**Background**

A start-up recovers lost equipment from harbours, quarries and steep banks, where a boat or crane can't get close. It needs a salvage drone: a hexacopter that lifts things on a line, can let the line go, and comes down under a recovery parachute if flight fails. Its first crews are waiting for aircraft, and will repair them on site. This is a premium product: dependability comes before price, but waste isn't welcome.

**Goals**

- Lift 20 kg on the line.
- Hover for 21 minutes without a load and at least 6 minutes with 20 kg.
- Stay in the air with the full load after the loss of any one motor or one battery.
- Drop the line on command, under the full load and also when the line has snagged and the rotors pull at full thrust.
- Sink at no more than 6 m/s under the parachute, with the line dropped.
- Let one person change batteries without tools.
- Let a crew replace a damaged arm without loosening the others.

**Constraints**

- 25 aircraft a year.
- With rotors turning, it fits in a circle of 2.7 m.
- No more than 30 kg without load, so that two people can carry it.
- At least 350 mm clear under the body, so that the line can be hooked on by hand.
- It stands safely on a deck that slopes 10 degrees.
- The load hangs on the crews' 3 mm steel chain, with links 12 mm wide.
- Lamps and small tools, up to 1 kg in all and counted in the payload, clip to 8 mm round rails under the body.
- Outdoor use in rain, splash and grit.
- The propellers must not start while people handle the aircraft, and the parachute must be safe on the ground.
- The maker is a small precision machine shop. It can't cut fibre laminate sheet, and 25 aircraft a year won't pay for moulds.

---

## What the lift asks for

I budget 23 kg for the empty aircraft. With metal plates in place of laminate, I estimate 26.4 kg before cables, so I size for that. With 20 kg on the line the weight is 46.4 × 9.81 = 455 N. I want about twice that for control and gusts: 900 N, or 75 N from each of twelve rotors.

Other cases:
- Snagged line: 900 − 26.4 × 9.81 = 641 N; I take 700 N.
- One arm at full thrust: 150 N at 825 mm from the centre.
- Parachute ejection: 1 kN down on its mount.

## Six arms, twelve rotors

| Choice | Taken | Rejected, and why |
|---|---|---|
| Rotors | Two on each arm, one above the other, 737 mm propellers | Six single rotors of up to 857 mm fit the circle and hover on less power. With one dead and its opposite idled for balance, the four left can't steer yaw apart from tilt |
| Arms | Rising 10 degrees | Level arms from the same hub put the lower blades at 445 mm; now the lowest tip is at about 500 mm. Cost: 1.5% of lift |
| Hub | Two 3 mm plates, 68 mm apart | In one plate an arm's 103 N·m would bend a 60 mm strip at 103,000 / 90 mm³ = 1,140 MPa |
| Parachute deck | Three posts on the arms, 221 mm out | On the hub, which reaches 180 mm out, the same three posts would stand in the batteries' way as these are drawn back and slid out |
| Line hold | Soft strop on a drawn pin | A steel chain link can cock in the gap |

Neighbouring upper discs clear each other by about 65 mm. The lower discs sweep the widest circle, 2,372 mm.

Legs stand on alternate arms, square to them, so they splay outward. Three feet don't rock on an uneven deck.

## Motors and power

I estimate 3.3 kW for an empty hover at 23 kg, so the loaded one at 46.4 kg takes 3,300 × (46.4/23)^1.5 = 9,460 W, or 213 A at 44.4 V. At 85% efficiency each motor gives 670 W at about 2,840 rpm, or 2.25 N·m. Full thrust at 4,000 rpm needs 2.25 × 900/455 = 4.45 N·m. The motor gives 3.2 N·m rated and 4.5 N·m peak, so the motors bear full thrust only in short bursts. Direct drive needs no reducer. The motor's two 12 × 24 × 6 mm bearings sit on either side of a shoulder and take thrust either way up.

Two 16 Ah packs work in parallel. Each gives 15 × 16 = 240 A, so one alone can carry the loaded hover at 44.4 V. Full thrust would draw 213 × (900/455)^1.5 = 593 A, but both packs together give 480 A, which holds about 780 N, short of the 900 N I want. A third pack would add about 4 kg and pass the 30 kg limit, so before release cells, protection boards and plugs must give 297 A a pack, and each speed controller must draw up to 49 A, where it now draws 40 A at most.

## Arms that come out alone

The arm is a bought carbon tube, 40 mm outside and 36 mm inside. At the root dowel's hole, 164 mm out, the moment is at most 150 × 0.661 = 99 N·m and the stress about 51 MPa, perhaps three times that at the hole's edge. The tube's supplier must confirm that it bears this. A 30 mm tube with the same wall would be 2.5 times softer.

Two milled saddles grip each root. Four M4 screws and one fitted screw hold each saddle to its plate. With its leads unplugged and ten screws out, the root slides from between the plates. Holes and slots in the battery tray give access to the inner screws.

At the tip, an aluminium pod holds both motors and carries away their speed controllers' heat.

## Letting go of the line

An 8 mm stainless pin crosses a 7 mm gap in an aluminium fork that is open on three sides, so the strop can leave whichever way the line pulls. I take the drawing force as 0.63 of the line's pull, for a gritty strop.

| Case | Pin force | Torque on the 7 mm crank | Servo |
|---|---|---|---|
| 20 kg | 125 N | 0.9 N·m | 1.7 N·m rated |
| Snagged, 700 N | 440 N | 3.2 N·m | 5 N·m peak |

The stroke is 13.9 mm and the pin needs 12.0 mm. Locked, crank and link stand at dead centre, so the load can't push the pin open. The servo sits on the fork itself, which keeps the drawing force out of the hub plate.

## Parachute and safe handling

The 7.1 m² canopy sits on top, where nothing is over it. The deck's ribs run toward the posts and meet under the ejector. Three cords take the canopy's pull to the arms.

The trigger unit has its own cell. It stops the motors, drops the line, then fires. The arming switch and the trigger unit each can cut the gate supply of all twelve controllers. A safety pin parts and shorts the igniter, and also keeps the motors stopped.

## How 25 a year shapes the pieces

| Pieces | Material | Process | What it asks of the shape |
|---|---|---|---|
| Lower plate, tray, hatch | 6061 aluminium | Laser; the lower plate's locating holes drilled | Flat, all features through |
| Upper plate | 7075 aluminium | Laser, holes tapped | Flat; threads where nuts won't fit |
| Deck | 7075 aluminium | Laser, then milled | Ribs on one side |
| Saddles, pods, tube clamps, leg sockets, fork | 6061 aluminium | Milled | Open to the cutter |
| Motor bases, bells | 6061 aluminium | Turned, milled | Round seats |
| Shafts, release pin | 303 stainless | Turned; the pin also milled and ground | Round, with few cross features |
| Posts, rails | Aluminium | Sawn tube | Constant section |
| Battery cases, covers, mast, post feet and heads, canister | PA12 | Printed | No mould; clips and bosses cost nothing extra |
| Arm plugs, battery pads | EPDM | Laser | Flat |
| Controllers, distribution boards | FR4 | Circuit boards | Varnished |

Bought: carbon tubes and propellers, motor kits, bearings, servo, cells with protection boards, canopy, ejector, trigger unit and avionics.

## Leads through the arms

Two power pairs and two signal leads run inside each arm, through a rubber plug at the tip. One distribution board feeds the upper motors and one the lower, and both packs feed each board. In a loaded hover each of the four 10 mm² battery pairs carries about 53 A. The packs' leads hang in slack loops, so a plug can be pulled and hung aside.

## Building and servicing

1. Build motors and arms complete on the bench.
2. Fit fork, distribution boards and servo to the lower plate.
3. Set each arm on its lower fitted screw, on which it can swing. Lay on the upper plate, put in the upper fitted screws one by one, then drive the 48 hub screws.
4. Add flight controller, legs, posts, tray and parachute deck.
5. Fit propellers and packs last.

To change a pack, open the straps, pull the plug, lift the pack 6 mm, draw it back 40 mm and slide it out sideways. Its handle keeps 21 mm under the deck's ribs.

## Check against the brief

| Target | Verdict |
|---|---|
| 20 kg | Met by calculation: the packs hold about 780 N and the motors, at rated torque, 900 × 3.2 / 4.45 = 647 N, against 455 N |
| 21 min empty | Missed as drawn. At 23 kg, 3.3 kW for 0.35 h takes 81% of 1,421 Wh. At 26.4 kg it is about 17 min, and cables take more. Before release, the packs need cells of the same mass and size that hold at least 1,421 × 21/17 = 1,755 Wh, plus what the cables' mass asks, and give 297 A a pack. Such cells cost more, and their supply has to be settled |
| 6 min loaded | Met by calculation: 26 Ah / 213 A = 7.3 min, and 6.5 min at the 30 kg limit (238 A) |
| One battery lost | To be tested: 213 A against 240 A at 44.4 V, but the cables' mass and a part-empty pack's lower voltage can use up that margin. The new cells' 297 A must restore it |
| One motor lost | To be tested. An even share is 76 N an arm, but one rotor gives 75 N only in bursts and 54 N at rated torque. With 54 N there and on the opposite arm, the other four give 87 N each at 2.6 N·m a motor, under the rated 3.2; land at once |
| Line release | Torque met in both cases; grit to be tested |
| 3 mm chain | Fits: the 4 mm strop passes its links, 12 − 2 × 3 = 6 mm wide inside |
| Sink rate | √(2 × 259 / (1.225 × 7.1 × 2.2)) = 5.2 m/s, or 5.5 m/s at 30 kg; to be tested |
| Battery change | Met, no tools |
| Arm change | Met, with the packs off; an arm with a post has that clamp and its parachute sling undone first, and for an arm with a leg the aircraft is propped up |
| 2.7 m circle | Met, 2.37 m |
| 30 kg | To be weighed: 26.4 kg plus cables |
| 350 mm clear | Met, 424 mm under the rail hangers |
| 10-degree slope | Met: the tipping line is 217 mm from the centre; with the mass taken at 650 mm height, 18 degrees |
| 1 kg on the rails | Met: 39 N at a rail's end, 45 mm past its hanger, bends it at 39 × 45 / 42.6 mm³ = 41 MPa, against a yield of about 240 MPa |
| Rain and grit | To be tested; the motor bells stay open for cooling |
| Safe handling | Interlocks provided; to be tested |
| Price | Not costed |

Still open:
- An arm rings at an estimated 23 Hz. An empty hover turns at 4,000 × √(259/900) / 60 = 36 Hz, so the rotors pass through that as they start. Their idle speed must be set above 1,380 rpm.
- The legs have no springs, so a parachute landing may break them. They need sprung or crushable feet that take up 30 × 5.5² / 2 = 454 J at the 30 kg limit.
- I estimate 115 MPa in the deck at ejection, and up to twice that for a sudden kick; 7075-T6 yields at about 500 MPa. A firing test must confirm it.

design.py (build123d, millimetres) builds the pieces and their assembly, and ends with product, the parts list, where each made piece names the folder of its shop programs. Its other words: bodies: what moves as one, the first standing still; joins: how the copies of a body hold; joints: a tree, each at 0 in the pose drawn; holds_by: the pair that keeps a setting, or hand, or load; loose: taken away before the rest moves; loops: pins that close a linkage; cables: drawn only; order: each copy with the way it comes from, and how far; show: about six seconds of the product at work; in_place: wound, tied or threaded where it sits; carries: the load of its use; yearly: how many are made in a year; spec: the ratings, loads, sizes and flows of such a product; drives: what moves each axis; tools: tool points with their payload; balances: it walks, flies, swims or balances; tolerances: datums, sizes and fits that matter, by piece. Part 1 of 4:

FILE: design.py
"""Twelve-rotor coaxial salvage hexacopter with recovery parachute and line release. The nose is toward -y."""
import math

from build123d import *


# ---- Airframe
DIHEDRAL = 10
ARM_Z = 485  # where the arm axes meet
ARM_AZIMUTHS = [30 + 60 * k for k in range(6)]
LEG_AZIMUTHS, POST_AZIMUTHS = ARM_AZIMUTHS[0::2], ARM_AZIMUTHS[1::2]
SECTORS = [60 * k for k in range(6)]  # the gaps between the arms
TUBE_D = 40
ARM_WALL, LEG_WALL = 2, 1
SEAT_D = TUBE_D + 0.04
POST_S, LEG_S, MOTOR_S = 230, 360, 825  # along the arm
ARM_START, ARM_DOWEL_S = 98, 164  # along the arm
PLATE_T, SHEET_T = 3, 2
M3_CLEAR, M4_CLEAR, TAPPING_PILOT = 3.4, 4.5, 2.3
CLAMP_GAP, LEAD_IN = 1, 0.3
SIN, COS, TAN = (f(math.radians(DIHEDRAL)) for f in (math.sin, math.cos, math.tan))

# ---- Hub
HUB_R, HUB_GAP, SADDLE_R = 180, 68, 136
HUB_Z = round(ARM_Z + SADDLE_R * TAN, 3)
FLOOR_Z, ROOF_Z = HUB_Z - HUB_GAP / 2, HUB_Z + HUB_GAP / 2  # the inner faces of the two plates
BELLY_Z, TOP_Z = FLOOR_Z - PLATE_T, ROOF_Z + PLATE_T
SADDLE_L, SADDLE_W, SADDLE_CORNER, SADDLE_WINDOW = 72, 58, 4, 50
SADDLE_PORTS, SADDLE_PORT_D = [(-11, 14), (11, 17)], 16
SADDLE_BOLT_X, SADDLE_BOLT_Y, SADDLE_THREAD, SADDLE_TAP_DRILL = 30, 24.5, 9, 11.2
SADDLE_NOTCHES, SADDLE_NOTCH_D, SADDLE_NOTCH_H = [(-32.5, -27.5), (-32.5, 27.5)], 16, 7  # for the bolts' heads
SADDLE_END_X, SADDLE_LEAD_IN, KEY_HOLE = 30.5, 0.5, 5.5  # a key reaches every bolt of an arm root through plates and tray
PEG_SHOULDER, PEG_THREAD, PEG_SEAT = 5, 5, 2.5  # a fitted screw, put in from outside, locates each saddle on its plate and takes a landing's shear
LOWER_PEG_HOLE, UPPER_PEG_HOLE = 4.1, 4.2  # the upper one takes up what the two plates and the saddles stray
SADDLE_SCREWS, SADDLE_PEG = [(x, y) for x in (-SADDLE_END_X, SADDLE_END_X) for y in (-14.5, 14.5)], (-SADDLE_END_X, 0)
SADDLE_CLEAR, SADDLE_TAPPED = ([(x, s * SADDLE_BOLT_Y) for s in (-1, 1)] for x in (-SADDLE_BOLT_X, SADDLE_BOLT_X))
SADDLE_HIGH = HUB_GAP / 2 + SADDLE_BOLT_X * TAN - CLAMP_GAP / 2 / COS  # the split, at the tapped holes
DOWEL_D, DOWEL_HOLE, DOWEL_L, DOWEL_FOOT = 4, 4.1, 10, 28
SPACER_D, SPACER_L, SPACER_THREAD, COLLAR_L = 7, 23, 8, 8
BOARD_R, BOARD_T, BOARD_HOLE_R = 60, 2.4, 50
BOARD_Z = [FLOOR_Z + COLLAR_L, FLOOR_Z + COLLAR_L + BOARD_T + SPACER_L]
OUTLET_R, OUTLET_PITCH, SIGNAL_OUTLET = 46, 7.2, (53, 13.5)  # AMASS XT60PW and JST GH sockets
BOARD_PLUS, BOARD_MINUS = (8, 21, 70), (18, 5, 60)  # the right pack's terminals and their lugs' headings; the left pack's mirror them
TERMINAL_W, TERMINAL_H, TERMINAL_HOLE = 10, 9, 1.5
TERMINAL_PINS = [(2.54 * (i - 1.5), 2.54 * (k - 1.5)) for i in range(4) for k in range(4)]
RING_LUG_W, RING_LUG_T, RING_LUG_L, RING_LUG_BARREL = 11, 1.5, 22, 12
BARRIER_PLAY, BARRIER_SLEEVE, BARRIER_WALL, BARRIER_L = 0.3, 1.5, 2, 20
BARRIER_FLOOR, BARRIER_H = (7.2, 8.6), 17.5  # its floor lies over the fuses and under the lugs, its walls stand over barrels and screws
BOARD_LINK, BOARD_AUX = (0, -23.5), (-17, -29.5)  # JST GH and XA sockets
BOARD_ARMING, BOARD_TRIGGER = (17.5, -30), (22, -30)  # the RUN loop's tails are soldered in under the varnish, and end in sealed JST JWPF plugs
ACCESS_D, HATCH_D, HATCH_SCREW_R = 132, 158, 72.5  # the distribution boards lift out through the hatch
HATCH_TOP = TOP_Z + SHEET_T

# ---- Tube clamps, legs and posts
CLAMP_W, CLAMP_H, CLAMP_T = 58, 26.5, 8
CLAMP_PITCH, CLAMP_BOLT_Y = 58, 24.5
CLAMP_THREAD, CLAMP_DOWEL_L = 9, 8  # a dowel in each lower half sets the station and keeps it from turning
CLAMP_DOWEL_S = [s + side * CLAMP_PITCH / 2 for s in (POST_S, LEG_S) for side in (-1, 1)]  # all arms are drilled alike; spare holes drain them
CLAMP_LEFT, CLAMP_RIGHT = ([(s * CLAMP_PITCH / 2, y) for s in (-1, 1)] for y in (CLAMP_BOLT_Y, -CLAMP_BOLT_Y))
CLAMP_BOLTS = CLAMP_LEFT + CLAMP_RIGHT
FLANGE_L, FLANGE_T = CLAMP_PITCH + CLAMP_T + 2, 5
LEG_COLLAR_D, LEG_COLLAR_H, LEG_BOLT_DROP = 44, 5, 10
LEG_SPIGOT_D, LEG_SPIGOT_L, LEG_BORE = 37.7, 36, 33  # room for epoxy in the drawn tube's bore
FOOT_T, FOOT_EDGE, FOOT_PLUG_L = 8, 4, 18
FOOT_RIBS, FOOT_GRIP = (-4, -9, -14), 0.4
LEG_TOP = CLAMP_H + FLANGE_T + LEG_COLLAR_H  # under the arm axis
LEG_REACH = (ARM_Z + LEG_S * SIN - (TUBE_D / 2 - FOOT_EDGE) * SIN - FOOT_EDGE) / COS + FOOT_EDGE
LEG_L = round(LEG_REACH - LEG_TOP - FOOT_T, 1)
POST_D, SOCKET_D, SOCKET_H = 16, 27, 37
POST_WALL, POST_GRIP, SOCKET_BORE = 1, 28, POST_D + 0.3
POST_LEAD_IN, POST_PIN_D, POST_PIN_L, POST_PIN_Z = 1.5, 3, 26, 8  # a cross pin so far from each end of a post
LIMITER_D, LIMITER_HEAD_D, LIMITER_HEAD_T = 5, 7.5, 1  # steel sleeves take the bolts' load through the nylon flanges
EAR_W, EAR_T, EAR_H, EAR_SCREW = 42, 11, 13, 15.5
NUT_TRAP, NUT_TRAP_DEPTH = 5.8, 1.8  # holds an ISO 10511 M3 nut against turning
HEAD_FLANGE_D, HEAD_FLANGE_T, HEAD_SCREW_R = 46, 6, 18
LIMITER_HOLE, DECK_LIMITER_L = LIMITER_D + 0.3, HEAD_FLANGE_T + LIMITER_HEAD_T
POST_R = POST_S * COS - (CLAMP_H + FLANGE_T) * SIN
POST_FOOT_Z = ARM_Z + POST_S * SIN + (CLAMP_H + FLANGE_T) * COS

# ---- Deck and parachute
DECK_Z, DECK_EDGE, DECK_CORNER = 802, 151, 244
DECK_BORDER, DECK_BOSS_R, DECK_SPOKE, DECK_FORK = 24, 68, 18, 62
DECK_SLOT = 88, 172, 22  # inner end, outer end, width
DECK_TOP = DECK_Z + PLATE_T
RIB_SPAN, RIB_T, RIB_H, RIB_FILLET = 58, 4, 12, 8.5  # under the deck, they bear the ejector's kick and lift its bounce to 90 Hz, over the rotors' 67 turns a second
RIB_TAPER, RIB_END, RIB_END_H = 110, 230, 2
RIB_ROOT = (RIB_SPAN - RIB_T) / 2 * math.tan(math.radians(30))  # where a cross rib joins the two of a pair
POST_Z = POST_FOOT_Z + SOCKET_H - POST_GRIP
POST_L = round(DECK_Z - SOCKET_H + POST_GRIP - POST_Z, 1)
CAN_D, CAN_FOOT_D, CAN_H = 129, 125, 155
CAN_WALL, CAN_FLOOR, CAN_SCREW_R, RISER_Z = 2, 3, 40, 72
LID_D, LID_T, SHEAR_PIN_Z, SHEAR_PINS = 135, 5, 146, (105, 225, 345)
LID_PLAY, LID_INSERT_D, M25_CLEAR, DRAIN_D = 0.4, 3.5, 2.9, 3
EJECTOR_D, EJECTOR_H, EJECTOR_BASE_D, EJECTOR_BASE_T = 24, 70, 92, 6
PUSHER_D, PUSHER_T = 117, 2
CANOPY_D, CANOPY_H, CANOPY_TOP_D, CANOPY_TOP_H = 120, 128, 110, 15  # packed in 1.45 litres
PUSHER_HAT_R, PUSHER_CONE_R, PUSHER_CONE_H = EJECTOR_D / 2 + 0.4, 53.5, 22
TRIGGER_AT, TRIGGER_SIZE = (0, 128), (62, 76, 24)
TRIGGER_SCREWS = [(x, y) for x in (-21, 21) for y in (-24, 24)]
TRIGGER_LEAD_D, TIE_W, TIE_T, TIE_Z = 6, 3.6, 1, (640, 735)  # its lead is tied down the rear post, clear of the packs' way
RECEIVER_SIZE, RECEIVER_AT = (20, 66, 11), (136, -70)  # across and along the deck's edge
SAFING_R, SAFING_SIZE = 96, (40, 22, 20)  # on a spoke behind the canister
SAFETY_PIN_D, SAFETY_PIN_L, SAFETY_PIN_Z, SAFETY_PIN_PULL = 4, 24, 12, 34  # it is pulled outward, away from the canister
SAFETY_HEAD_L, SAFETY_RING_D, SAFETY_RING_WIRE = 8, 22, 2

# ---- Pod
POD_D, POD_H, POD_BLEND = 73, 64, 4
POD_SOCKET_L, POD_MOUTH_D, POD_COLLAR_D, POD_COLLAR_L = 70, 45, 53, 56
POD_BOLT_X, POD_BOLT_GRIP, POD_SPOT_D = 50, 50, 9
POD_BORE, POD_TUBE_STOP, POD_SEAT_D = 67, 37, TUBE_D + 0.4
ARM_PLUG_X, ARM_PLUG_T, ARM_PLUG_GRIP, ARM_PLUG_SLIT = 46, 4, 0.4, 0.5
TIP_LEADS = [(4, -11, 7), (4, -5, 9), (3, 6, 11)]  # the upper controller's leads in the arm's tip: diameter, across, up
COVER_ARC, COVER_H = 105, 62
COVER_T, COVER_SCREW_Z, WINDOW, WINDOW_CORNER = 1.5, 26, (48, 42), 6.5
XT60_T, XT60_W, XT60_L, XT60_NOSE = 8.1, 15.6, 16, 8  # AMASS XT60 plug and socket
XT60_X, XT60_Z, CRADLE_W, CRADLE_T, CRADLE_BARB, CRADLE_PLAY = 23, 9, 8, 1.5, 0.8, 0.2  # a mated pair for each motor clips into the cover
ARM_L = MOTOR_S - POD_TUBE_STOP - ARM_START

# ---- Motor; its z runs outward from the pod's end face
BASE_T, LUG_ANGLES, LUG_SCREW_Z, LUG_SEAT_R = 2.5, (60, 120, 240, 300), -13, 36.2
LUG_W, LUG_L, LUG_BORE, LUG_D, LUG_FLAT_L = 10, 17, 55, 66.8, 18
BEARING_D, BEARING_OD, BEARING_W = 12, 24, 6  # 6901
BEARING_GAP, BEARING_SHOULDER_D = 5, 21
BEARING_SEAT_D, SHAFT_D = BEARING_OD - 0.01, BEARING_D - 0.01  # M6 and g6 for the 6901
TOWER_H, TOWER_D, TOWER_STEP_D = 2 * BEARING_W + BEARING_GAP, 29.95, 33
STATOR_D, STATOR_BORE, STATOR_Z, STATOR_H = 83, 30, 6, 13
TEETH, TOOTH_W, TOOTH_TIP, YOKE_R = 36, 2.4, (1.4, 5.4), 30
COIL_END = 2.3  # the coils stand so far out of the stator
MAGNETS, MAGNET_BORE, MAGNET_T = 42, 84, 1.8
RING_D, RING_Z, RING_H = 90.4, 5.5, 14
BELL_D, BELL_SKIRT_Z, BELL_TOP_Z, BELL_EDGE = 93, 4.5, 24.5, 2.5
BELL_HUB_D, PROP_SEAT_Z = 32, 27
BELL_ROOF_Z, BELL_SEAT_D, BELL_STEP_D = 22, 90.5, 87
SPOKES, SPOKE_W, SPOKE_R, SPOKE_FILLET = 6, 5, (19.5, 41.5), 3.5
SHAFT_HEAD_D, SHAFT_HEAD_T, SPIGOT_D, SPIGOT_L = 15, 1.5, 9.97, 7
SHAFT_END_Z, SHAFT_THREAD, SHAFT_HOLLOW = 1.5, 10, (6, 13)
SHAFT_HEAD_Z = PROP_SEAT_Z - SHAFT_HEAD_T - 0.2
RACE_SPACER_D, RACE_SPACER_BORE = 15, 12.1
CAP_T, CAP_PILOT_D, CAP_PILOT_L = 3, 11.8, 1

# ---- Speed controller, under the motor's base
ESC_D, ESC_T, ESC_DROP = 64, 1.6, 6.5
ESC_HOLES, BOSS_D = [(0, 28), (0, -28), (-28, 0)], 6
ESC_PHASES, ESC_PHASE_D, LEAD_HOLE_D, PHASE_LEAD_D = [(24, -12), (24, 0), (24, 12)], 3, 4.5, 2.5
ESC_PLUS, ESC_MINUS, ESC_WIRE_D, ESC_SIGNAL = (-24, 8), (-24, -8), 3.75, (-20.5, -15)
LAND_X, LAND_L, LAND_W, LAND_FILLET = 17, 38, 8, 3.5  # the bar under the transistors leads their heat into two lugs and the pod
PAD_T, PAD_GAP = 1.5, 1.2  # the thermal pad is squeezed by a fifth

# ---- Propeller, 29 x 9.5 inch: four M3 on a 23 mm circle, 10 mm centre hole
PROP_HUB_D, PROP_HUB_H, PROP_BORE = 34, 9, 10
PROP_SCREW_R, PROP_PLATE_D = 11.5, 32
# radius, leading edge, trailing edge, blade angle, thickness, height of the leading edge
BLADE = [(8, 13, -13, 0, 8, 0), (25, 14, -14, 2, 8, 0.5), (42, 15, -15, 9, 7.5, 2), (60, 17, -24, 19, 7, 4), (82, 21, -38, 21, 6.5, 4.5),
         (110, 24, -45, 19, 6, 4.5), (150, 25, -44, 14.5, 5.5, 4), (200, 24, -38, 11, 4.6, 3.5), (250, 22, -31, 8.7, 3.9, 3.5),
         (300, 18, -23, 7.3, 3.1, 3.5), (335, 14, -18, 6.5, 2.5, 3.5), (355, 9, -15, 6, 2, 3.3), (364, 4, -13, 6, 1.5, 3), (368, -3, -11, 6, 1, 2.5)]
UPPER_ANGLES, LOWER_ANGLES = (-47, -8, 4, 42, -36, 17), (62, 20, -12, 20, -17, -35)

# ---- Batteries
TRAY_Z, TRAY_SIZE = TOP_Z + SPACER_L, (220, 282)
TRAY_SPACER_R, TRAY_EAR_R = 120, 9
PACK_W, PACK_L, PACK_H, PACK_X = 96, 244, 163, 50
PACK_EDGE, PACK_WAIST, PACK_END, PACK_CAP_L = 6, 1.2, 24, 18
BUMPER_T, BUMPER_RIB, BUMPER_COLUMNS, BUMPER_ROW = 2, 2, (-23, 0, 23), 52.5
BUMPER_SCREWS = [(x, z) for x in (-41, 41) for z in (-65.5, 65.5)]
BUMPER_CLEAR, BUMPER_PILOT, BUMPER_BOSS_D, BUMPER_BOSS_L = 2.6, 1.8, 6, 5
PACK_WALL, PACK_NOSE, PACK_NOSE_T, PACK_SCREW_Z = 1.6, 10.5, 2, (30, 133)
GRIP_W, GRIP_REACH, GRIP_LIP, GRIP_T, GRIP_Z = 70, 20, 14, 2.5, 150  # four fingers hook under it, lift the pack over its stop and draw it back
CELLS, CELL_T, CELL_L, CELL_H = 12, 7.2, 196, 152
CUSHION_T, END_CUSHION_H, BULKHEAD_T, CAP_SPIGOT = 3, 25, 3.5, 10  # foam holds the cells on all six sides
CELL_W, CELL_Y = CELLS * CELL_T - 0.6, PACK_NOSE + CUSHION_T + (CELL_L - PACK_L) / 2
BULKHEAD_Y, BULKHEAD_WINDOW, BULKHEAD_RIB = CELL_Y + CELL_L / 2 + CUSHION_T, (50, 96), (4, 8.5)
GUARD_SIZE, GUARD_PARTS, GUARD_Y = (68, 128, 2), (50, 104, 10), 103  # the cells' protection board and its heat spreader
GUARD_SCREWS = [(x, y) for x in (-29, 29) for y in (-59, 59)]
HANDLE_Y, HANDLE_H, HANDLE_CROWN, BRIDGE_W, BRIDGE_H, BRIDGE_SLOT = (-100, 88), 24, 110, 8, 6, 2  # the handle stands over the pack's centre of mass
PACK_SOCKET, PACK_SOCKET_L, PACK_SOCKET_Z = (40, 18), 14, 42
PLUG_NOSE, PLUG_SIZE = (34, 8, 13), (42, 32, 20)
LEAD_D, LEAD_X, LEAD_PITCH = 7, 9, 7.1  # 10 mm2, four to a plug
CLIP_AT, CLIP_D, CLIP_W, CLIP_T, CLIP_SCREW = (48, 155), 17, 12, 1.5, 15  # grips a plug's leads where they enter the hub
PAD_Y, PAD_SIZE = 86, (180, 20, 3)
STRAP_Y, STRAP_W, STRAP_T = 60, 25, 1.5
PACK_Z = TRAY_Z + SHEET_T + PAD_SIZE[2]
GUIDE_L, GUIDE_T, GUIDE_H = 36, 7, 26
GUIDE_SCREW, GUIDE_PLAY = 26, 0.5
STOP_H = 8  # the rear corners are low, so that a pack slides out under the deck with room for the hand on its handle
GUIDE_X, GUIDE_Y = PACK_X + PACK_W / 2 + GUIDE_PLAY, PACK_L / 2 + GUIDE_PLAY

# ---- Avionics
PILOT_SIZE, DAMPER_D, DAMPER_H = (84, 44, 13), 10, 6
DAMPERS = [(x, y) for x in (-34, 34) for y in (-15, 15)]
MAST_Y, MAST_LEAN, MAST_H = -188, 12.5, 160
MAST_D, MAST_TOP_D = 19, 15
MAST_FOOT, MAST_FOOT_T, MAST_SCREW_X = (52, 26), 7, 20
MAST_BORE, MAST_PORT_D, MAST_PORT_Z = 8, 7, 13
MAST_OFFSET = -MAST_H * math.tan(math.radians(MAST_LEAN))
GNSS_D, GNSS_H, GNSS_SCREW_R = 58, 17, 21
GNSS_RING, GNSS_SOCKET, GNSS_SOCKET_AZIMUTH = (15, 21), (9, 36), 310  # the radii of the groove in its top; the diameter and the reach of its socket
RADIO_AT, RADIO_AZIMUTH, RADIO_SIZE = 207, 120, (48, 54, 22)
SWITCH_AT, SWITCH_D, SWITCH_H = (75, -165), 42, 30
SWITCH_PORT_D, SWITCH_PORT_Z, SWITCH_PORT_AZIMUTH = 20, 12, 200
SWITCH_TURN, SWITCH_LEADS_D = 90, 12  # from safe to armed; the hole under it
CAMERA_AT, CAMERA_SIZE, CAMERA_PLATE = (-64, -173), (36, 30, 23), (58, 50)
CAMERA_POSTS = [(x, y) for x in (-24, 24) for y in (-20, 20)]
RANGER_AT, RANGER_AZIMUTH, RANGER_SIZE = 198, 310, (36, 42, 20)
UNIT_SCREW = 14  # each small unit has two tapped holes, this far from its middle
BEACON_AT, BEACON_SIZE = (2, -132.5), (56, 15, 27)
BEACON_LEAD = (20, BEACON_AT[1])
RAIL_Y, RAIL_DROP, HANGER_X, HANGER_SCREW = 138, 41, 70, 9
RAIL_D, RAIL_L = 8, 240
RAIL_WALL = 1.5

# ---- Line release; z runs from the underside of the hub
FORK_X, FORK_Y, FORK_T, FORK_H = (-22, 30, 87), (-22, 7, 25), 7, 30  # its flange runs on beside the pin and carries the servo
FORK_GAP, FORK_CHEEK, FORK_GUIDE, FORK_CHEEK_W = 7, 10, 20, 22
FORK_FILLET, FORK_CORNER, FORK_MOUTH = 6.5, 4.5, 4  # the gap is open on three sides and rounded, so that the strop runs out whichever way the line pulls
FORK_SCREWS = [(x, y) for x in (-15, 22) for y in (-16, 16)]
STROP_D, STROP_L = 4, 60  # a soft eye between pin and chain, which can't cock in the gap as a steel link would
PIN_D, PIN_Z, PIN_NOSE, PIN_TAIL = 8, -18, 2, 0.5
BUSH_SEAT_D, BUSH_D = 10, 10.04  # ISO 3547 bushes in H7 seats: in bare aluminium the loaded pin would gall
PIN_TIP, PIN_PIVOT, PIN_END = -8.5, 33, 38
PIN_FLAT, PIN_FLAT_L, PIN_TRAVEL = 1.5, 11, 14
CRANK, LINK, LINK_W, RELEASE_ANGLE = 7, 26, 9, 170  # locked, crank and link stand at dead centre
PIVOT_D, PIVOT_L, PIVOT_THREAD = 4, 2.5, 4
SERVO_X = PIN_PIVOT + LINK + CRANK
SERVO_SIZE, SERVO_OFFSET, SERVO_H, HORN_D, HORN_T = (40, 20, 38), 10, 44.5, 20, 4.5  # standard servo; its height runs from its foot to the horn's face
SERVO_LUG_L, SERVO_LUG_Z, SERVO_LUG_T, SERVO_EYELETS = 55, 27.5, 2.5, (48, 10)
SERVO_GROMMET, SERVO_GROMMET_Z = (2, 6, 4), 4  # on the end face by the output, over its foot
SERVO_POST, SERVO_POST_CORNER = (7.4, 8.5), 1.5  # it lies between two posts of the fork, which stand in line with the link's pull
SERVO_MIDDLE, SERVO_SEAT = SERVO_X - SERVO_OFFSET, SERVO_H - SERVO_LUG_Z - PIN_FLAT
SERVO_SCREWS = [(SERVO_MIDDLE + i * SERVO_EYELETS[0] / 2, k * SERVO_EYELETS[1] / 2) for i in (-1, 1) for k in (-1, 1)]

UP, DOWN = (Align.CENTER, Align.CENTER, Align.MIN), (Align.CENTER, Align.CENTER, Align.MAX)
FLIP = Rot(180, 0, 0)


def polar(r, angle, across=0):
    a = math.radians(angle)
    return r * math.cos(a) - across * math.sin(a), r * math.sin(a) + across * math.cos(a)


def ring_of(r, angles):
    return [polar(r, a) for a in angles]


def facing(point, direction):
    """A place whose z points along direction: for a screw, the way its head looks."""
    return Plane(point, z_dir=direction).location


def section(points):
    """The half section of a turned piece, from (radius, z) corners."""
    with BuildSketch(Plane.XZ) as sketch:
        with BuildLine():
            Polyline(*points, close=True)
        make_face()
    return sketch.sketch


def arm_frame(azimuth, along=0):
    return Pos(0, 0, ARM_Z) * Rot(0, 0, azimuth) * Rot(0, -DIHEDRAL, 0) * Pos(along, 0, 0)


PROP_SCREWS = ring_of(PROP_SCREW_R, (45, 135, 225, 315))
HEAD_SCREWS = ring_of(HEAD_SCREW_R, (45, 135, 225, 315))
CAN_SCREWS = ring_of(CAN_SCREW_R, (0, 90, 180, 270))
GNSS_SCREWS = ring_of(GNSS_SCREW_R, (30, 150, 270))
HUB_SCREWS = [polar(SADDLE_R + x, a, y) for a in ARM_AZIMUTHS for x, y in SADDLE_SCREWS]
HATCH_HOLES = ring_of(HATCH_SCREW_R, (30, 150, 210, 330))
BOARD_HOLES, TRAY_HOLES = ring_of(BOARD_HOLE_R, SECTORS), ring_of(TRAY_SPACER_R, SECTORS)
CAMERA_HOLES = [(CAMERA_AT[0] + x, CAMERA_AT[1] + y) for x, y in CAMERA_POSTS]
RANGER_HOLES = [polar(RANGER_AT, RANGER_AZIMUTH, s * UNIT_SCREW) for s in (-1, 1)]
RADIO_HOLES = [polar(RADIO_AT, RADIO_AZIMUTH, s * UNIT_SCREW) for s in (-1, 1)]
SWITCH_HOLES = [(SWITCH_AT[0] + s * UNIT_SCREW, SWITCH_AT[1]) for s in (-1, 1)]
MAST_HOLES = [(s * MAST_SCREW_X, MAST_Y) for s in (-1, 1)]
HANGERS = [(x, y) for y in (-RAIL_Y, RAIL_Y) for x in (-HANGER_X, HANGER_X)]
HANGER_HOLES = [(x + s * HANGER_SCREW, y) for x, y in HANGERS for s in (-1, 1)]
GUIDES = [Pos(sx * GUIDE_X, sy * GUIDE_Y) * Rot(0, 0, a) for sx, sy, a in ((-1, -1, 0), (1, -1, 90), (1, 1, 180), (-1, 1, 270))]
GUIDE_SCREWS = [(GUIDE_SCREW, -GUIDE_T / 2), (-GUIDE_T / 2, GUIDE_SCREW)]
GUIDE_HOLES = [tuple((g * Pos(x, y)).position)[:2] for g in GUIDES for x, y in GUIDE_SCREWS]
CLIP_HOLES = [(s * (CLIP_AT[0] + CLIP_SCREW), CLIP_AT[1]) for s in (-1, 1)]
LOWER_PEGS, UPPER_PEGS = (ring_of(SADDLE_R + s * SADDLE_END_X, ARM_AZIMUTHS) for s in (-1, 1))
LOWER_KEY_HOLES, UPPER_KEY_HOLES = ([polar(SADDLE_R + s * x, a, y) for a in ARM_AZIMUTHS for x, y in SADDLE_CLEAR] for s in (1, -1))
TRAY_KEY_HOLES = [(x, y) for x, y in HUB_SCREWS if math.hypot(x, y) < SADDLE_R and abs(x) > PACK_X]  # the other four inner screws lie under its slots
TERMINALS = [(s * x, y, 90 + s * (heading - 90)) for s in (-1, 1) for x, y, heading in (BOARD_PLUS, BOARD_MINUS)]  # left plus, left minus, right plus, right minus
DECK_HOLES = [polar(POST_R + x, a, y) for a in POST_AZIMUTHS for x, y in HEAD_SCREWS]
TRIGGER_HOLES = [(TRIGGER_AT[0] + x, TRIGGER_AT[1] + y) for x, y in TRIGGER_SCREWS]
SAFING_HOLES = [polar(SAFING_R + s * UNIT_SCREW, LEG_AZIMUTHS[0]) for s in (-1, 1)]
PIN_FRAME = Pos(0, 0, PIN_Z) * Rot(-90, 0, 0)  # of pin, link and servo: x along the pin, z along the servo's axis toward its foot


# ---------------------------------------------------------------- hub
def sector_window(inner, outer, web):
    """A lightening window in the gap between two arms, about +x"""
    half = lambda x: (x * math.sin(math.radians(30)) - SADDLE_W / 2 - web) / math.cos(math.radians(30))
    with BuildSketch() as window:
        Polygon((inner, -half(inner)), (outer, -half(outer)), (outer, half(outer)), (inner, half(inner)), align=None)
        fillet(window.vertices(), 5)
    return window.sketch


def make_lower_plate():
    wide, narrow = sector_window(88, 165, 3), sector_window(84, 142, 3)
    with BuildPart() as plate:
        with BuildSketch() as outline:
            Circle(HUB_R)
            with Locations(CAMERA_AT):
                RectangleRounded(*CAMERA_PLATE, 5)
            with Locations(Rot(0, 0, RANGER_AZIMUTH) * Pos(RANGER_AT - 10, 0)):
                RectangleRounded(RANGER_SIZE[0] + 24, RANGER_SIZE[1] + 4, 5)
            with PolarLocations(SADDLE_R, 6, ARM_AZIMUTHS[0]):
                RectangleRounded(SADDLE_WINDOW - 2, SADDLE_WINDOW - 2, 8, mode=Mode.SUBTRACT)  # drains the saddles
            with Locations(Rot(0, 0, 0), Rot(0, 0, 180)):
                add(wide, mode=Mode.SUBTRACT)
            with Locations(*[Rot(0, 0, a) for a in (60, 120, 240, 300)]):
                add(narrow, mode=Mode.SUBTRACT)
            with PolarLocations(72, 6, ARM_AZIMUTHS[0]):
                SlotOverall(32, 20, rotation=90, mode=Mode.SUBTRACT)
            with Locations(CAMERA_AT):
                Circle(14, mode=Mode.SUBTRACT)
            with Locations(polar(RANGER_AT, RANGER_AZIMUTH)):
                Circle(9, mode=Mode.SUBTRACT)
        extrude(amount=PLATE_T)
        with Locations(*LOWER_PEGS):
            Hole(LOWER_PEG_HOLE / 2)
        with Locations(*LOWER_KEY_HOLES):
            Hole(KEY_HOLE / 2)
        with Locations(*HUB_SCREWS, *FORK_SCREWS):
            Hole(M4_CLEAR / 2)
        with Locations(*BOARD_HOLES, *CAMERA_HOLES, *RANGER_HOLES, *HANGER_HOLES, *CLIP_HOLES):
            Hole(M3_CLEAR / 2)
    return plate.part


def make_upper_plate():
    window = sector_window(82, 108, -2)
    with BuildPart() as plate:
        with BuildSketch():
            Circle(HUB_R)
            with Locations((0, MAST_Y + 5)):
                RectangleRounded(MAST_FOOT[0] + 4, MAST_FOOT[1] + 14, 8)
            with Locations(SWITCH_AT):
                Circle(SWITCH_D / 2 + 2)
            with Locations(Rot(0, 0, RADIO_AZIMUTH) * Pos(RADIO_AT - 10, 0)):
                RectangleRounded(RADIO_SIZE[0] + 24, RADIO_SIZE[1] + 4, 5)
            with PolarLocations(SADDLE_R - 6, 6, ARM_AZIMUTHS[0]):
                RectangleRounded(SADDLE_WINDOW - 14, SADDLE_WINDOW - 6, 8, mode=Mode.SUBTRACT)
            with Locations(*[Rot(0, 0, a) for a in SECTORS]):
                add(window, mode=Mode.SUBTRACT)
            Circle(ACCESS_D / 2, mode=Mode.SUBTRACT)
            with Locations((0, MAST_Y)):
                Circle(MAST_BORE / 2, mode=Mode.SUBTRACT)
            with Locations(SWITCH_AT):
                Circle(SWITCH_LEADS_D / 2, mode=Mode.SUBTRACT)
        extrude(amount=PLATE_T)
        with Locations(*HUB_SCREWS):
            Hole(M4_CLEAR / 2)
        with Locations(*TRAY_HOLES, *RADIO_HOLES, *SWITCH_HOLES):
            Hole(M3_CLEAR / 2)
        with Locations(*HATCH_HOLES, *MAST_HOLES):  # tapped: a nut would stand in the way of the front arm's root
            Hole(1.5)
        with Locations(*UPPER_PEGS):
            Hole(UPPER_PEG_HOLE / 2)
        with Locations(*UPPER_KEY_HOLES):
            Hole(KEY_HOLE / 2)
    return plate.part


def make_hatch():
    """Carries the flight controller, whose leads go down through the long slots"""
    with BuildPart() as hatch:
        with BuildSketch():
            Circle(HATCH_D / 2)
            with GridLocations(0, 98, 1, 2):
                SlotOverall(64, 32, mode=Mode.SUBTRACT)
            with GridLocations(110, 0, 2, 1):
                SlotOverall(48, 20, rotation=90, mode=Mode.SUBTRACT)
            RectangleRounded(50, 44, 8, mode=Mode.SUBTRACT)
        extrude(amount=SHEET_T)
        with Locations(*HATCH_HOLES):
            Hole(M3_CLEAR / 2)
    return hatch.part


SADDLE_AXIS = Pos(0, 0, HUB_GAP / 2) * Rot(0, -DIHEDRAL, 0)  # the arm's axis over a saddle, along x
SADDLE_DOWEL_X = ARM_DOWEL_S - SADDLE_R / COS


def make_root_saddle():
    """Half of an arm root. The same piece, turned over, is the other half: its plain holes then face the tapped ones"""
    with BuildPart() as saddle:
        with BuildSketch():
            RectangleRounded(SADDLE_L, SADDLE_W, SADDLE_CORNER)
            RectangleRounded(SADDLE_WINDOW, SADDLE_WINDOW, 9, mode=Mode.SUBTRACT)
        extrude(amount=HUB_GAP)
        chamfer(saddle.faces().sort_by(Axis.Z)[0].outer_wire().edges(), SADDLE_LEAD_IN)  # an arm slides in between the plates
        split(bisect_by=Plane(SADDLE_AXIS).offset(-CLAMP_GAP / 2), keep=Keep.BOTTOM)
        with Locations(SADDLE_AXIS * Rot(0, 90, 0)):
            Cylinder(SEAT_D / 2, 2 * SADDLE_L, mode=Mode.SUBTRACT)
        with Locations(*SADDLE_CLEAR):
            Hole(M4_CLEAR / 2)
        with Locations(SADDLE_PEG):
            Hole(DOWEL_D / 2, PEG_SEAT)
            Hole(1.5)
        with Locations(*SADDLE_NOTCHES):
            Hole(SADDLE_NOTCH_D / 2, SADDLE_NOTCH_H)
        with Locations(*SADDLE_SCREWS, *[(x, y, SADDLE_HIGH) for x, y in SADDLE_TAPPED]):
            Hole(2, SADDLE_THREAD)
            Hole(1.65, SADDLE_TAP_DRILL)
        with Locations(SADDLE_AXIS * Pos(SADDLE_DOWEL_X, 0, 0)):
            Hole(DOWEL_D / 2, DOWEL_FOOT)
            Hole(DOWEL_D / 2 - 0.1, DOWEL_FOOT + 2)
        with Locations(*[Pos(x, 0, z) * Rot(90, 0, 0) for x, z in SADDLE_PORTS]):
            Hole(SADDLE_PORT_D / 2)
    return saddle.part


def make_arm_tube():
    with BuildPart() as tube:
        with BuildSketch(Plane.YZ):
            Circle(TUBE_D / 2)
            Circle(TUBE_D / 2 - ARM_WALL, mode=Mode.SUBTRACT)
        extrude(amount=ARM_L)
        with Locations(*[(s - ARM_START, 0, 0) for s in (ARM_DOWEL_S, *CLAMP_DOWEL_S)], Pos(ARM_DOWEL_S - 2 * SADDLE_DOWEL_X - ARM_START, 0, 0) * FLIP):
            Cylinder(DOWEL_HOLE / 2, TUBE_D, align=DOWN, mode=Mode.SUBTRACT)
        with Locations((MOTOR_S - POD_BOLT_X - ARM_START, 0, 0)):
            Hole(M3_CLEAR / 2)
    return tube.part


def make_arm_plug():
    """Shuts the pod off from the arm and grips the leads, which are laid in through its slits"""
    with BuildPart() as plug:
        Cylinder(TUBE_D / 2 - ARM_WALL + ARM_PLUG_GRIP, ARM_PLUG_T, align=UP)
        for d, across, up in TIP_LEADS:
            with PolarLocations(math.hypot(across, up), 2, math.degrees(math.atan2(up, across))):
                Hole(d / 2)
                Box(TUBE_D, ARM_PLUG_SLIT, ARM_PLUG_T, align=(Align.MIN, Align.CENTER, Align.MIN), mode=Mode.SUBTRACT)
    return plug.part


def make_spring_pin(d, length):
    rod = make_rod(d + 0.04, length)  # as sprung into its hole
    with BuildPart() as pin:
        add(rod)
        Hole(0.3 * d)
    return pin.part


def make_spacer():
    with BuildPart() as spacer:
        Cylinder(SPACER_D / 2, SPACER_L, align=UP)
        chamfer(spacer.edges().filter_by(GeomType.CIRCLE), LEAD_IN)
        Hole(1.25)
        with Locations((0, 0, SPACER_THREAD / 2), (0, 0, SPACER_L - SPACER_THREAD / 2)):
            Cylinder(1.5, SPACER_THREAD, mode=Mode.SUBTRACT)
    return spacer.part


def make_sleeve(outside, bore, length):
    with BuildPart() as sleeve:
        Cylinder(outside / 2, length, align=UP)
        Hole(bore / 2)
    return sleeve.part


def make_rod(d, length):
    with BuildPart() as rod:
        Cylinder(d / 2, length, align=UP)
        chamfer(rod.edges().filter_by(GeomType.CIRCLE), d / 10)
    return rod.part


def make_board_collar():
    return make_sleeve(SPACER_D, M3_CLEAR, COLLAR_L)


def make_distribution_board():
    with BuildPart() as board:
        Cylinder(BOARD_R, BOARD_T, align=UP)
        with Locations(*BOARD_HOLES):
            Hole(1.6)
        with Locations(*[(x, y) for x, y, _ in TERMINALS]), Locations(*TERMINAL_PINS):
            Hole(TERMINAL_HOLE / 2)
    return board.part


def make_terminal():
    with BuildPart() as terminal:
        Box(TERMINAL_W, TERMINAL_W, TERMINAL_H, align=UP)
        with Locations(*TERMINAL_PINS):
            Box(1, 1, BOARD_T + 1, align=DOWN)
        with Locations((0, 0, TERMINAL_H)):
            Hole(2.5, TERMINAL_H - 0.5)
    return terminal.part


def make_ring_lug():
    with BuildPart() as lug:
        with BuildSketch():
            Circle(RING_LUG_W / 2)
            Rectangle(RING_LUG_L - RING_LUG_BARREL + 2, RING_LUG_W, align=(Align.MIN, Align.CENTER))
        extrude(amount=RING_LUG_T)
        Hole(2.65)
        with Locations(facing((RING_LUG_L, 0, LEAD_D / 2 + 0.2), (1, 0, 0))):
            Cylinder(LEAD_D / 2, RING_LUG_BARREL, align=DOWN)
    return lug.part


def lug_seats(grown):
    """The terminals' squares and the ways of their lugs, grown by so much."""
    with BuildSketch() as seats:
        with Locations(*[(x, y) for x, y, _ in TERMINALS]):
            Rectangle(TERMINAL_W + 2 * grown, TERMINAL_W + 2 * grown)
        with Locations(*[Pos(x, y) * Rot(0, 0, heading) for x, y, heading in TERMINALS]):
            Circle(RING_LUG_W / 2 + grown)
            Rectangle(BARRIER_L, RING_LUG_W + 2 * grown, align=(Align.MIN, Align.CENTER))
    return seats.sketch


def make_terminal_barrier():
    """Slips over a board's four terminals. Each lug lies in a channel of its own, which keeps it from turning"""
    outside, inside = lug_seats(BARRIER_PLAY + BARRIER_WALL), lug_seats(BARRIER_PLAY)
    bore, terminals = TERMINAL_W + 2 * BARRIER_PLAY, [(x, y) for x, y, _ in TERMINALS]
    with BuildPart() as barrier:
        with Locations(*terminals):
            Box(bore + 2 * BARRIER_SLEEVE, bore + 2 * BARRIER_SLEEVE, BARRIER_FLOOR[0], align=UP)
        with BuildSketch(Plane.XY.offset(BARRIER_FLOOR[0])):
            add(outside)
            with Locations((0, BOARD_PLUS[1])):
                Rectangle(BOARD_PLUS[0], bore + 2 * BARRIER_WALL)
        extrude(amount=BARRIER_H - BARRIER_FLOOR[0])
        with BuildSketch(Plane.XY.offset(BARRIER_FLOOR[1])):
            add(inside)
        extrude(amount=BARRIER_H, mode=Mode.SUBTRACT)
        with Locations(*terminals):
            Box(bore, bore, BARRIER_H, align=UP, mode=Mode.SUBTRACT)
    return barrier.part


def make_lead_clip():
    """A P-clip round leads that run along y; it stands on z = 0."""
    with BuildPart() as clip:
        with BuildSketch(Plane.XZ):
            Rectangle(CLIP_SCREW + 5, CLIP_T, align=(Align.MIN, Align.MIN))
            with Locations((0, CLIP_D / 2 + CLIP_T + 0.2)):
                Circle(CLIP_D / 2 + CLIP_T)
                Circle(CLIP_D / 2, mode=Mode.SUBTRACT)
        extrude(amount=CLIP_W / 2, both=True)
        with Locations((CLIP_SCREW, 0)):
            Hole(M3_CLEAR / 2)
    return clip.part


# ---------------------------------------------------------------- clamps, legs, posts
def make_tube_clamp():
    """Half of a clamp round an arm, whose axis is z. Its plain hole faces the other half's tapped one."""
    with BuildPart() as clamp:
        with BuildSketch() as outline:
            with Locations((0, -CLAMP_GAP / 2)):
                Rectangle(CLAMP_W, CLAMP_H - CLAMP_GAP / 2, align=(Align.CENTER, Align.MAX))
            fillet(outline.vertices().group_by(Axis.Y)[0], 1.5)
            Circle(SEAT_D / 2, mode=Mode.SUBTRACT)
        extrude(amount=CLAMP_T / 2, both=True)
        with Locations(facing((CLAMP_BOLT_Y, 0, 0), (0, 1, 0))):
            Hole(M3_CLEAR / 2)
        with Locations(*[facing((-CLAMP_BOLT_Y, y, 0), (0, 1, 0)) for y in (-CLAMP_GAP / 2, -CLAMP_H)]):
            Hole(1.5, CLAMP_THREAD)
            Hole(1.25)
        with Locations(facing((0, 0, 0), (0, 1, 0))):
            Hole(DOWEL_D / 2)
    return clamp.part


def clamp_outline():
    """The waisted outline that clamp plates, leg sockets and post feet share."""
    with BuildSketch() as outline:
        RectangleRounded(FLANGE_L, CLAMP_W, 4.5)
        with Locations((0, CLAMP_W / 2 + 45), (0, -CLAMP_W / 2 - 45)):
            Circle(50, mode=Mode.SUBTRACT)
        with Locations(*CLAMP_BOLTS):
            Circle(M3_CLEAR / 2, mode=Mode.SUBTRACT)
    return outline.sketch


def make_clamp_plate():
    outline = clamp_outline()
    with BuildPart() as plate:
        with BuildSketch():
            add(outline)
            RectangleRounded(42, 26, 8, mode=Mode.SUBTRACT)
        extrude(amount=SHEET_T)
    return plate.part


def make_leg_socket():
    outline = clamp_outline()
    with BuildPart() as socket:
        extrude(outline, FLANGE_T)
        Cylinder(LEG_COLLAR_D / 2, FLANGE_T + LEG_COLLAR_H, align=UP)
        Cylinder(LEG_SPIGOT_D / 2, FLANGE_T + LEG_COLLAR_H + LEG_SPIGOT_L, align=UP)
        chamfer(socket.edges().group_by(Axis.Z)[-1], 0.6)
        Hole(LEG_BORE / 2)
        with Locations(Pos(0, 0, FLANGE_T + LEG_COLLAR_H + LEG_BOLT_DROP) * Rot(90, 0, 0)):
            Hole(M3_CLEAR / 2)
    return socket.part


def make_leg_tube():
    with BuildPart() as tube:
        Cylinder(TUBE_D / 2, LEG_L, align=UP)
        Hole(TUBE_D / 2 - LEG_WALL)
        with Locations(Pos(0, 0, LEG_BOLT_DROP) * Rot(90, 0, 0)):
            Hole(M3_CLEAR / 2)
    return tube.part


def make_foot():
    with BuildPart() as foot:
        Cylinder(TUBE_D / 2, FOOT_T, align=UP)
        fillet(foot.edges().group_by(Axis.Z)[-1], FOOT_EDGE)
        Cylinder(TUBE_D / 2 - LEG_WALL - 0.6, FOOT_PLUG_L, align=DOWN)
        chamfer(foot.edges().group_by(Axis.Z)[0], 1)
        with Locations(*[(0, 0, z) for z in FOOT_RIBS]):
            Cylinder(TUBE_D / 2 - LEG_WALL + FOOT_GRIP, 2)
        Cylinder(TUBE_D / 2 - 5, FOOT_PLUG_L, align=DOWN, mode=Mode.SUBTRACT)
        Hole(1.5)  # drain
    return foot.part


POST_PIN_PLACE = Pos(0, 0, SOCKET_H - POST_GRIP + POST_PIN_Z) * Rot(90, 0, 0)
LIMITER_PLACES = [Rot(0, -DIHEDRAL, 0) * Pos(x, y, 0) for x, y in CLAMP_BOLTS]


def post_socket(sunk):
    """The slit socket that grips a post, standing on z = 0 and reaching down by sunk."""
    with BuildPart() as socket:
        with Locations((0, 0, -sunk)):
            Cylinder(SOCKET_D / 2, SOCKET_H + sunk, align=UP)
        with BuildSketch(Plane.XY.offset(SOCKET_H - EAR_H)):
            Circle(SOCKET_D / 2 + 0.5)
            RectangleRounded(EAR_W, EAR_T, 2)
        extrude(amount=EAR_H)
        with Locations((0, 0, SOCKET_H)):
            CounterSinkHole(SOCKET_BORE / 2, SOCKET_BORE / 2 + POST_LEAD_IN, POST_GRIP, 90)
            Box(EAR_W + 2, 1.5, POST_GRIP - 4, align=DOWN, mode=Mode.SUBTRACT)
        with Locations(*[facing((x * EAR_SCREW, y * (EAR_T / 2 + 10), SOCKET_H - EAR_H / 2), (0, y, 0)) for x in (-1, 1) for y in (-1, 1)]):
            Cylinder(4, 10, align=DOWN, mode=Mode.SUBTRACT)
            Cylinder(M3_CLEAR / 2, 10 + EAR_T / 2, align=DOWN, mode=Mode.SUBTRACT)
        with BuildSketch(Plane.XZ.offset(-EAR_T / 2)):
            with Locations(*[(x * EAR_SCREW, SOCKET_H - EAR_H / 2) for x in (-1, 1)]):
                RegularPolygon(NUT_TRAP / 2, 6, major_radius=False)
        extrude(amount=NUT_TRAP_DEPTH, mode=Mode.SUBTRACT)
        with Locations(POST_PIN_PLACE):
            Hole(M3_CLEAR / 2)
    return socket.part


def make_post_foot():
    """Its flange lies along the arm, its socket stands plumb."""
    socket, outline = post_socket(2.4), clamp_outline()
    with BuildPart() as foot:
        with BuildSketch(Plane(Rot(0, -DIHEDRAL, 0))):
            add(outline)
        extrude(amount=-FLANGE_T)
        with Locations(*LIMITER_PLACES):
            CounterBoreHole(LIMITER_HOLE / 2, LIMITER_HEAD_D, LIMITER_HEAD_T, FLANGE_T)
        add(socket)
    return foot.part


def make_limiter(length):
    with BuildPart() as limiter:
        Cylinder(LIMITER_D / 2, length, align=DOWN)
        Cylinder(LIMITER_HEAD_D / 2, LIMITER_HEAD_T, align=DOWN)
        Hole(M3_CLEAR / 2)
    return limiter.part


def make_post_head():
    socket = post_socket(0)
    with BuildPart() as head:
        Cylinder(HEAD_FLANGE_D / 2, HEAD_FLANGE_T, align=UP)
        add(socket)
        with Locations(*HEAD_SCREWS):
            Hole(LIMITER_HOLE / 2)
    return head.part


def make_post():
    with BuildPart() as post:
        Cylinder(POST_D / 2, POST_L, align=UP)
        Hole(POST_D / 2 - POST_WALL)
        with Locations(*[Pos(0, 0, z) * Rot(90, 0, 0) for z in (POST_PIN_Z, POST_L - POST_PIN_Z)]):
            Hole(POST_PIN_D / 2)
    return post.part


def make_lead_tie():
    """Round a post and the lead that lies on its -x side; drawn without its head"""
    with BuildPart() as tie:
        with BuildSketch():
            with Locations((-TRIGGER_LEAD_D / 2, 0)):
                SlotCenterToCenter(TRIGGER_LEAD_D, POST_D + 2 * TIE_T)
                SlotCenterToCenter(TRIGGER_LEAD_D, POST_D, mode=Mode.SUBTRACT)
        extrude(amount=TIE_W / 2, both=True)
    return tie.part


# ---------------------------------------------------------------- pod and motor
def wedge(arc, inner, outer, height):
    """A part of a ring about +x, centred on z = 0."""
    profile = section([(inner, -height / 2), (outer, -height / 2), (outer, height / 2), (inner, height / 2)])
    with BuildPart() as ring:
        revolve(profile.rotate(Axis.Z, -arc / 2), Axis.Z, arc)
    return ring.part

LUG_SCREW_PLACES = [facing((*polar(LUG_SEAT_R, a), LUG_SCREW_Z), (*polar(1, a), 0)) for a in LUG_ANGLES]
POD_ENDS = [Pos(0, 0, POD_H / 2), FLIP * Pos(0, 0, POD_H / 2)]  # the upper and the lower motor
POD_SCREW_PLACES = [end * place for end in POD_ENDS for place in LUG_SCREW_PLACES]
COVER_SCREW_PLACES = [facing((POD_D / 2 + COVER_T, 0, s * COVER_SCREW_Z), (1, 0, 0)) for s in (-1, 1)]
XT60_PLACES = [turn * Pos(XT60_X, 0, XT60_Z) for turn in (Location(), FLIP)]  # the upper and the lower motor's


def pod_socket():
    """The half section of the socket for the arm, which lies along -x."""
    with BuildSketch() as socket:
        Polygon((0, 0), (0, POD_COLLAR_D / 2), (-POD_COLLAR_L, POD_COLLAR_D / 2), (-POD_COLLAR_L - 7, POD_MOUTH_D / 2 + 0.5),
                (-POD_SOCKET_L, POD_MOUTH_D / 2), (-POD_SOCKET_L, 0), align=None)
        fillet(socket.vertices().filter_by_position(Axis.X, -POD_SOCKET_L + 1, -1), 6)
    return socket.sketch


def make_pod():
    """The motors' lugs are screwed to it metal on metal, and it is the speed controllers' heat sink in the propellers' wash."""
    socket = pod_socket()
    with BuildPart() as pod:
        Cylinder(POD_D / 2, POD_H)
        revolve(socket, Axis.X)
        fillet(pod.edges(Select.NEW), POD_BLEND)
        Hole(POD_BORE / 2)
        chamfer([e for e in pod.edges().filter_by(GeomType.CIRCLE) if abs(e.radius - POD_BORE / 2) < 0.01], 0.5)
        with Locations(facing((-POD_SOCKET_L, 0, 0), (-1, 0, 0))):
            CounterSinkHole(POD_SEAT_D / 2, POD_SEAT_D / 2 + 0.5, POD_SOCKET_L - POD_TUBE_STOP, 90)
            Cylinder(TUBE_D / 2 - ARM_WALL, POD_SOCKET_L, align=DOWN, mode=Mode.SUBTRACT)
        with BuildSketch(Plane.YZ):
            RectangleRounded(*WINDOW, WINDOW_CORNER)
        extrude(amount=POD_D, mode=Mode.SUBTRACT)
        with Locations((-POD_BORE / 2, 0, -POD_H / 2)):
            Box(10, DRAIN_D, DRAIN_D, mode=Mode.SUBTRACT)  # drains its lowest corner
        with Locations(*[facing((-POD_BOLT_X, 0, s * POD_BOLT_GRIP / 2), (0, 0, s)) for s in (-1, 1)]):
            Cylinder(POD_SPOT_D / 2, 4, align=UP, mode=Mode.SUBTRACT)
            Cylinder(M3_CLEAR / 2, 8, align=DOWN, mode=Mode.SUBTRACT)
        with Locations(*[end * Rot(0, 0, a) * Pos(LUG_SEAT_R + 1, 0, 0) for end in POD_ENDS for a in LUG_ANGLES]):
            Box(2, LUG_W, LUG_FLAT_L, align=DOWN, mode=Mode.SUBTRACT)  # flats for the screws' heads
        with Locations(*POD_SCREW_PLACES):
            Hole(M3_CLEAR / 2, 5)
        with Locations(*COVER_SCREW_PLACES):
            Hole(1.5, 6)
    return pod.part


def make_pod_cover():
    """Keeps splashes out and has no gasket: the controllers are varnished, and the pod drains."""
    shell = wedge(COVER_ARC, POD_D / 2, POD_D / 2 + COVER_T, COVER_H)
    back, front, top, root = XT60_X + XT60_T / 2, XT60_X - XT60_T / 2 - CRADLE_PLAY, XT60_Z + XT60_W / 2 + CRADLE_PLAY, POD_D / 2 + 0.5
    web = XT60_Z - XT60_W / 2
    with BuildPart() as cover:
        add(shell)
        with BuildSketch(Plane.XZ):  # a seat and a hooked finger for each pair of plugs
            Polygon((root, 0), (root, web), (back + CRADLE_T, web), (back + CRADLE_T, top - 2), (back, top - 2), (back, web), (front, web), (front, 0), align=None)
            Polygon((root, top), (root, top + CRADLE_T), (front - 3, top + CRADLE_T), (front - 3, top + 0.5), (front - 0.5, top - CRADLE_BARB), (front, top - CRADLE_BARB), (front, top), align=None)
            mirror(about=Plane.XZ)
        extrude(amount=CRADLE_W / 2, both=True)
        with Locations(*COVER_SCREW_PLACES):
            Hole(M3_CLEAR / 2, COVER_T + 1)
    return cover.part


def make_controller_plug():
    """Along y, about the middle of the mated pair."""
    with BuildPart() as plug:
        with Locations((0, XT60_NOSE / 2, 0)):
            Box(XT60_T, XT60_L, XT60_W)
        Box(XT60_T - 2, XT60_NOSE, XT60_W - 2, mode=Mode.SUBTRACT)
    return plug.part


def make_arm_socket():
    with BuildPart() as socket:
        with Locations((0, -XT60_L / 2, 0)):
            Box(XT60_T, XT60_L - XT60_NOSE, XT60_W)
        Box(XT60_T - 2, XT60_NOSE, XT60_W - 2)
    return socket.part


def land_outline():
    """The bar under the transistors, with the two lugs that it runs into."""
    with BuildSketch() as outline:
        with Locations(*[Rot(0, 0, a) * Pos(LUG_D / 2, 0) for a in (LUG_ANGLES[0], LUG_ANGLES[-1])]):
            Rectangle(20, LUG_W)
        Circle(LUG_BORE / 2, mode=Mode.SUBTRACT)
        with Locations((LAND_X, 0)):
            Rectangle(LAND_W, LUG_BORE)
        Circle(LUG_D / 2, mode=Mode.INTERSECT)
        fillet([v for v in outline.vertices() if abs(v.X - LAND_X + LAND_W / 2) < 0.01], LAND_FILLET)
    return outline.sketch


def make_motor_base():
    """Flange and bearing tower; underneath, four lugs for the pod and the seats of the speed controller"""
    seat, shoulder = BEARING_SEAT_D / 2, BEARING_SHOULDER_D / 2
    body = section([(seat + LEAD_IN, 0), (POD_D / 2, 0), (POD_D / 2, BASE_T - 0.5), (POD_D / 2 - 0.5, BASE_T), (TOWER_STEP_D / 2, BASE_T),
                    (TOWER_STEP_D / 2, STATOR_Z), (TOWER_D / 2, STATOR_Z), (TOWER_D / 2, TOWER_H - 0.5), (TOWER_D / 2 - 0.5, TOWER_H),
                    (seat + LEAD_IN, TOWER_H), (seat, TOWER_H - LEAD_IN), (seat, TOWER_H - BEARING_W),
                    (shoulder, TOWER_H - BEARING_W), (shoulder, BEARING_W), (seat, BEARING_W), (seat, LEAD_IN)])
    skirt = section([(LUG_BORE / 2, 0), (LUG_BORE / 2, -LUG_L), (LUG_D / 2 - 0.6, -LUG_L), (LUG_D / 2, 0.6 - LUG_L), (LUG_D / 2, 0)])
    land = land_outline()
    with BuildPart() as base:
        revolve(skirt, Axis.Z)
        with BuildSketch():
            with Locations(*[Rot(0, 0, a) * Pos(LUG_D / 2, 0) for a in LUG_ANGLES]):
                Rectangle(20, LUG_W)
        extrude(amount=-LUG_L, mode=Mode.INTERSECT)
        revolve(body, Axis.Z)
        extrude(land, ESC_DROP - PAD_GAP, dir=(0, 0, -1))
        with Locations(*ESC_HOLES):
            Cylinder(BOSS_D / 2, ESC_DROP, align=DOWN)
            Hole(1.25)
        with Locations(*ESC_PHASES):
            Hole(LEAD_HOLE_D / 2)
        with Locations(*LUG_SCREW_PLACES):
            Cylinder(1.5, 10, align=DOWN, mode=Mode.SUBTRACT)
    return base.part


def bell_window():
    with BuildSketch() as window:
        Circle(SPOKE_R[1])
        Circle(SPOKE_R[0], mode=Mode.SUBTRACT)
        with PolarLocations(BELL_D / 4, SPOKES):
            Rectangle(BELL_D / 2, SPOKE_W, mode=Mode.SUBTRACT)
        fillet(window.vertices(), SPOKE_FILLET)
    return window.sketch


def make_rotor_bell():
    wall = section([(BEARING_D / 2, BELL_ROOF_Z), (BELL_STEP_D / 2, BELL_ROOF_Z), (BELL_STEP_D / 2, RING_Z + RING_H), (BELL_SEAT_D / 2, RING_Z + RING_H),
                    (BELL_SEAT_D / 2, BELL_SKIRT_Z + LEAD_IN), (BELL_SEAT_D / 2 + LEAD_IN, BELL_SKIRT_Z), (BELL_D / 2, BELL_SKIRT_Z), (BELL_D / 2, BELL_TOP_Z - BELL_EDGE),
                    (BELL_D / 2 - BELL_EDGE, BELL_TOP_Z), (BELL_HUB_D / 2 + PROP_SEAT_Z - BELL_TOP_Z, BELL_TOP_Z), (BELL_HUB_D / 2, PROP_SEAT_Z),
                    (SHAFT_HEAD_D / 2 + 0.25, PROP_SEAT_Z), (SHAFT_HEAD_D / 2 + 0.25, SHAFT_HEAD_Z), (BEARING_D / 2 + LEAD_IN, SHAFT_HEAD_Z), (BEARING_D / 2, SHAFT_HEAD_Z - LEAD_IN)])
    windows = bell_window()
    with BuildPart() as bell:
        revolve(wall, Axis.Z)
        extrude(windows, PROP_SEAT_Z, mode=Mode.SUBTRACT)
        with Locations(*PROP_SCREWS):
            Hole(1.5)
    return bell.part


def make_motor_shaft():
    """Its head holds the bell, its spigot centres the propeller"""
    top = PROP_SEAT_Z + SPIGOT_L
    profile = section([(0, SHAFT_END_Z), (SHAFT_D / 2 - 0.5, SHAFT_END_Z), (SHAFT_D / 2, SHAFT_END_Z + 0.5), (SHAFT_D / 2, SHAFT_HEAD_Z), (SHAFT_HEAD_D / 2, SHAFT_HEAD_Z),
                       (SHAFT_HEAD_D / 2, SHAFT_HEAD_Z + SHAFT_HEAD_T), (SPIGOT_D / 2, SHAFT_HEAD_Z + SHAFT_HEAD_T), (SPIGOT_D / 2, top - 0.5), (SPIGOT_D / 2 - 0.5, top), (0, top)])
    with BuildPart() as shaft:
        revolve(profile, Axis.Z)
        with Locations((0, 0, SHAFT_END_Z)):
            Cylinder(2, SHAFT_THREAD, align=UP, mode=Mode.SUBTRACT)
            Cylinder(1.65, SHAFT_THREAD + 3, align=UP, mode=Mode.SUBTRACT)
        with Locations((0, 0, top)):
            Hole(SHAFT_HOLLOW[0] / 2, SHAFT_HOLLOW[1])
    return shaft.part


def make_race_spacer():
    return make_sleeve(RACE_SPACER_D, RACE_SPACER_BORE, BEARING_GAP)


def make_shaft_cap():
    with BuildPart() as cap:
        Cylinder(RACE_SPACER_D / 2, CAP_T, align=DOWN)
        Cylinder(CAP_PILOT_D / 2, CAP_PILOT_L, align=UP)
        Hole(M4_CLEAR / 2)
    return cap.part


def make_pressure_plate():
    with BuildPart() as plate:
        Cylinder(PROP_PLATE_D / 2, SHEET_T, align=UP)
        Hole(PROP_BORE / 2)
        with Locations(*PROP_SCREWS):
            Hole(M3_CLEAR / 2)
    return plate.part
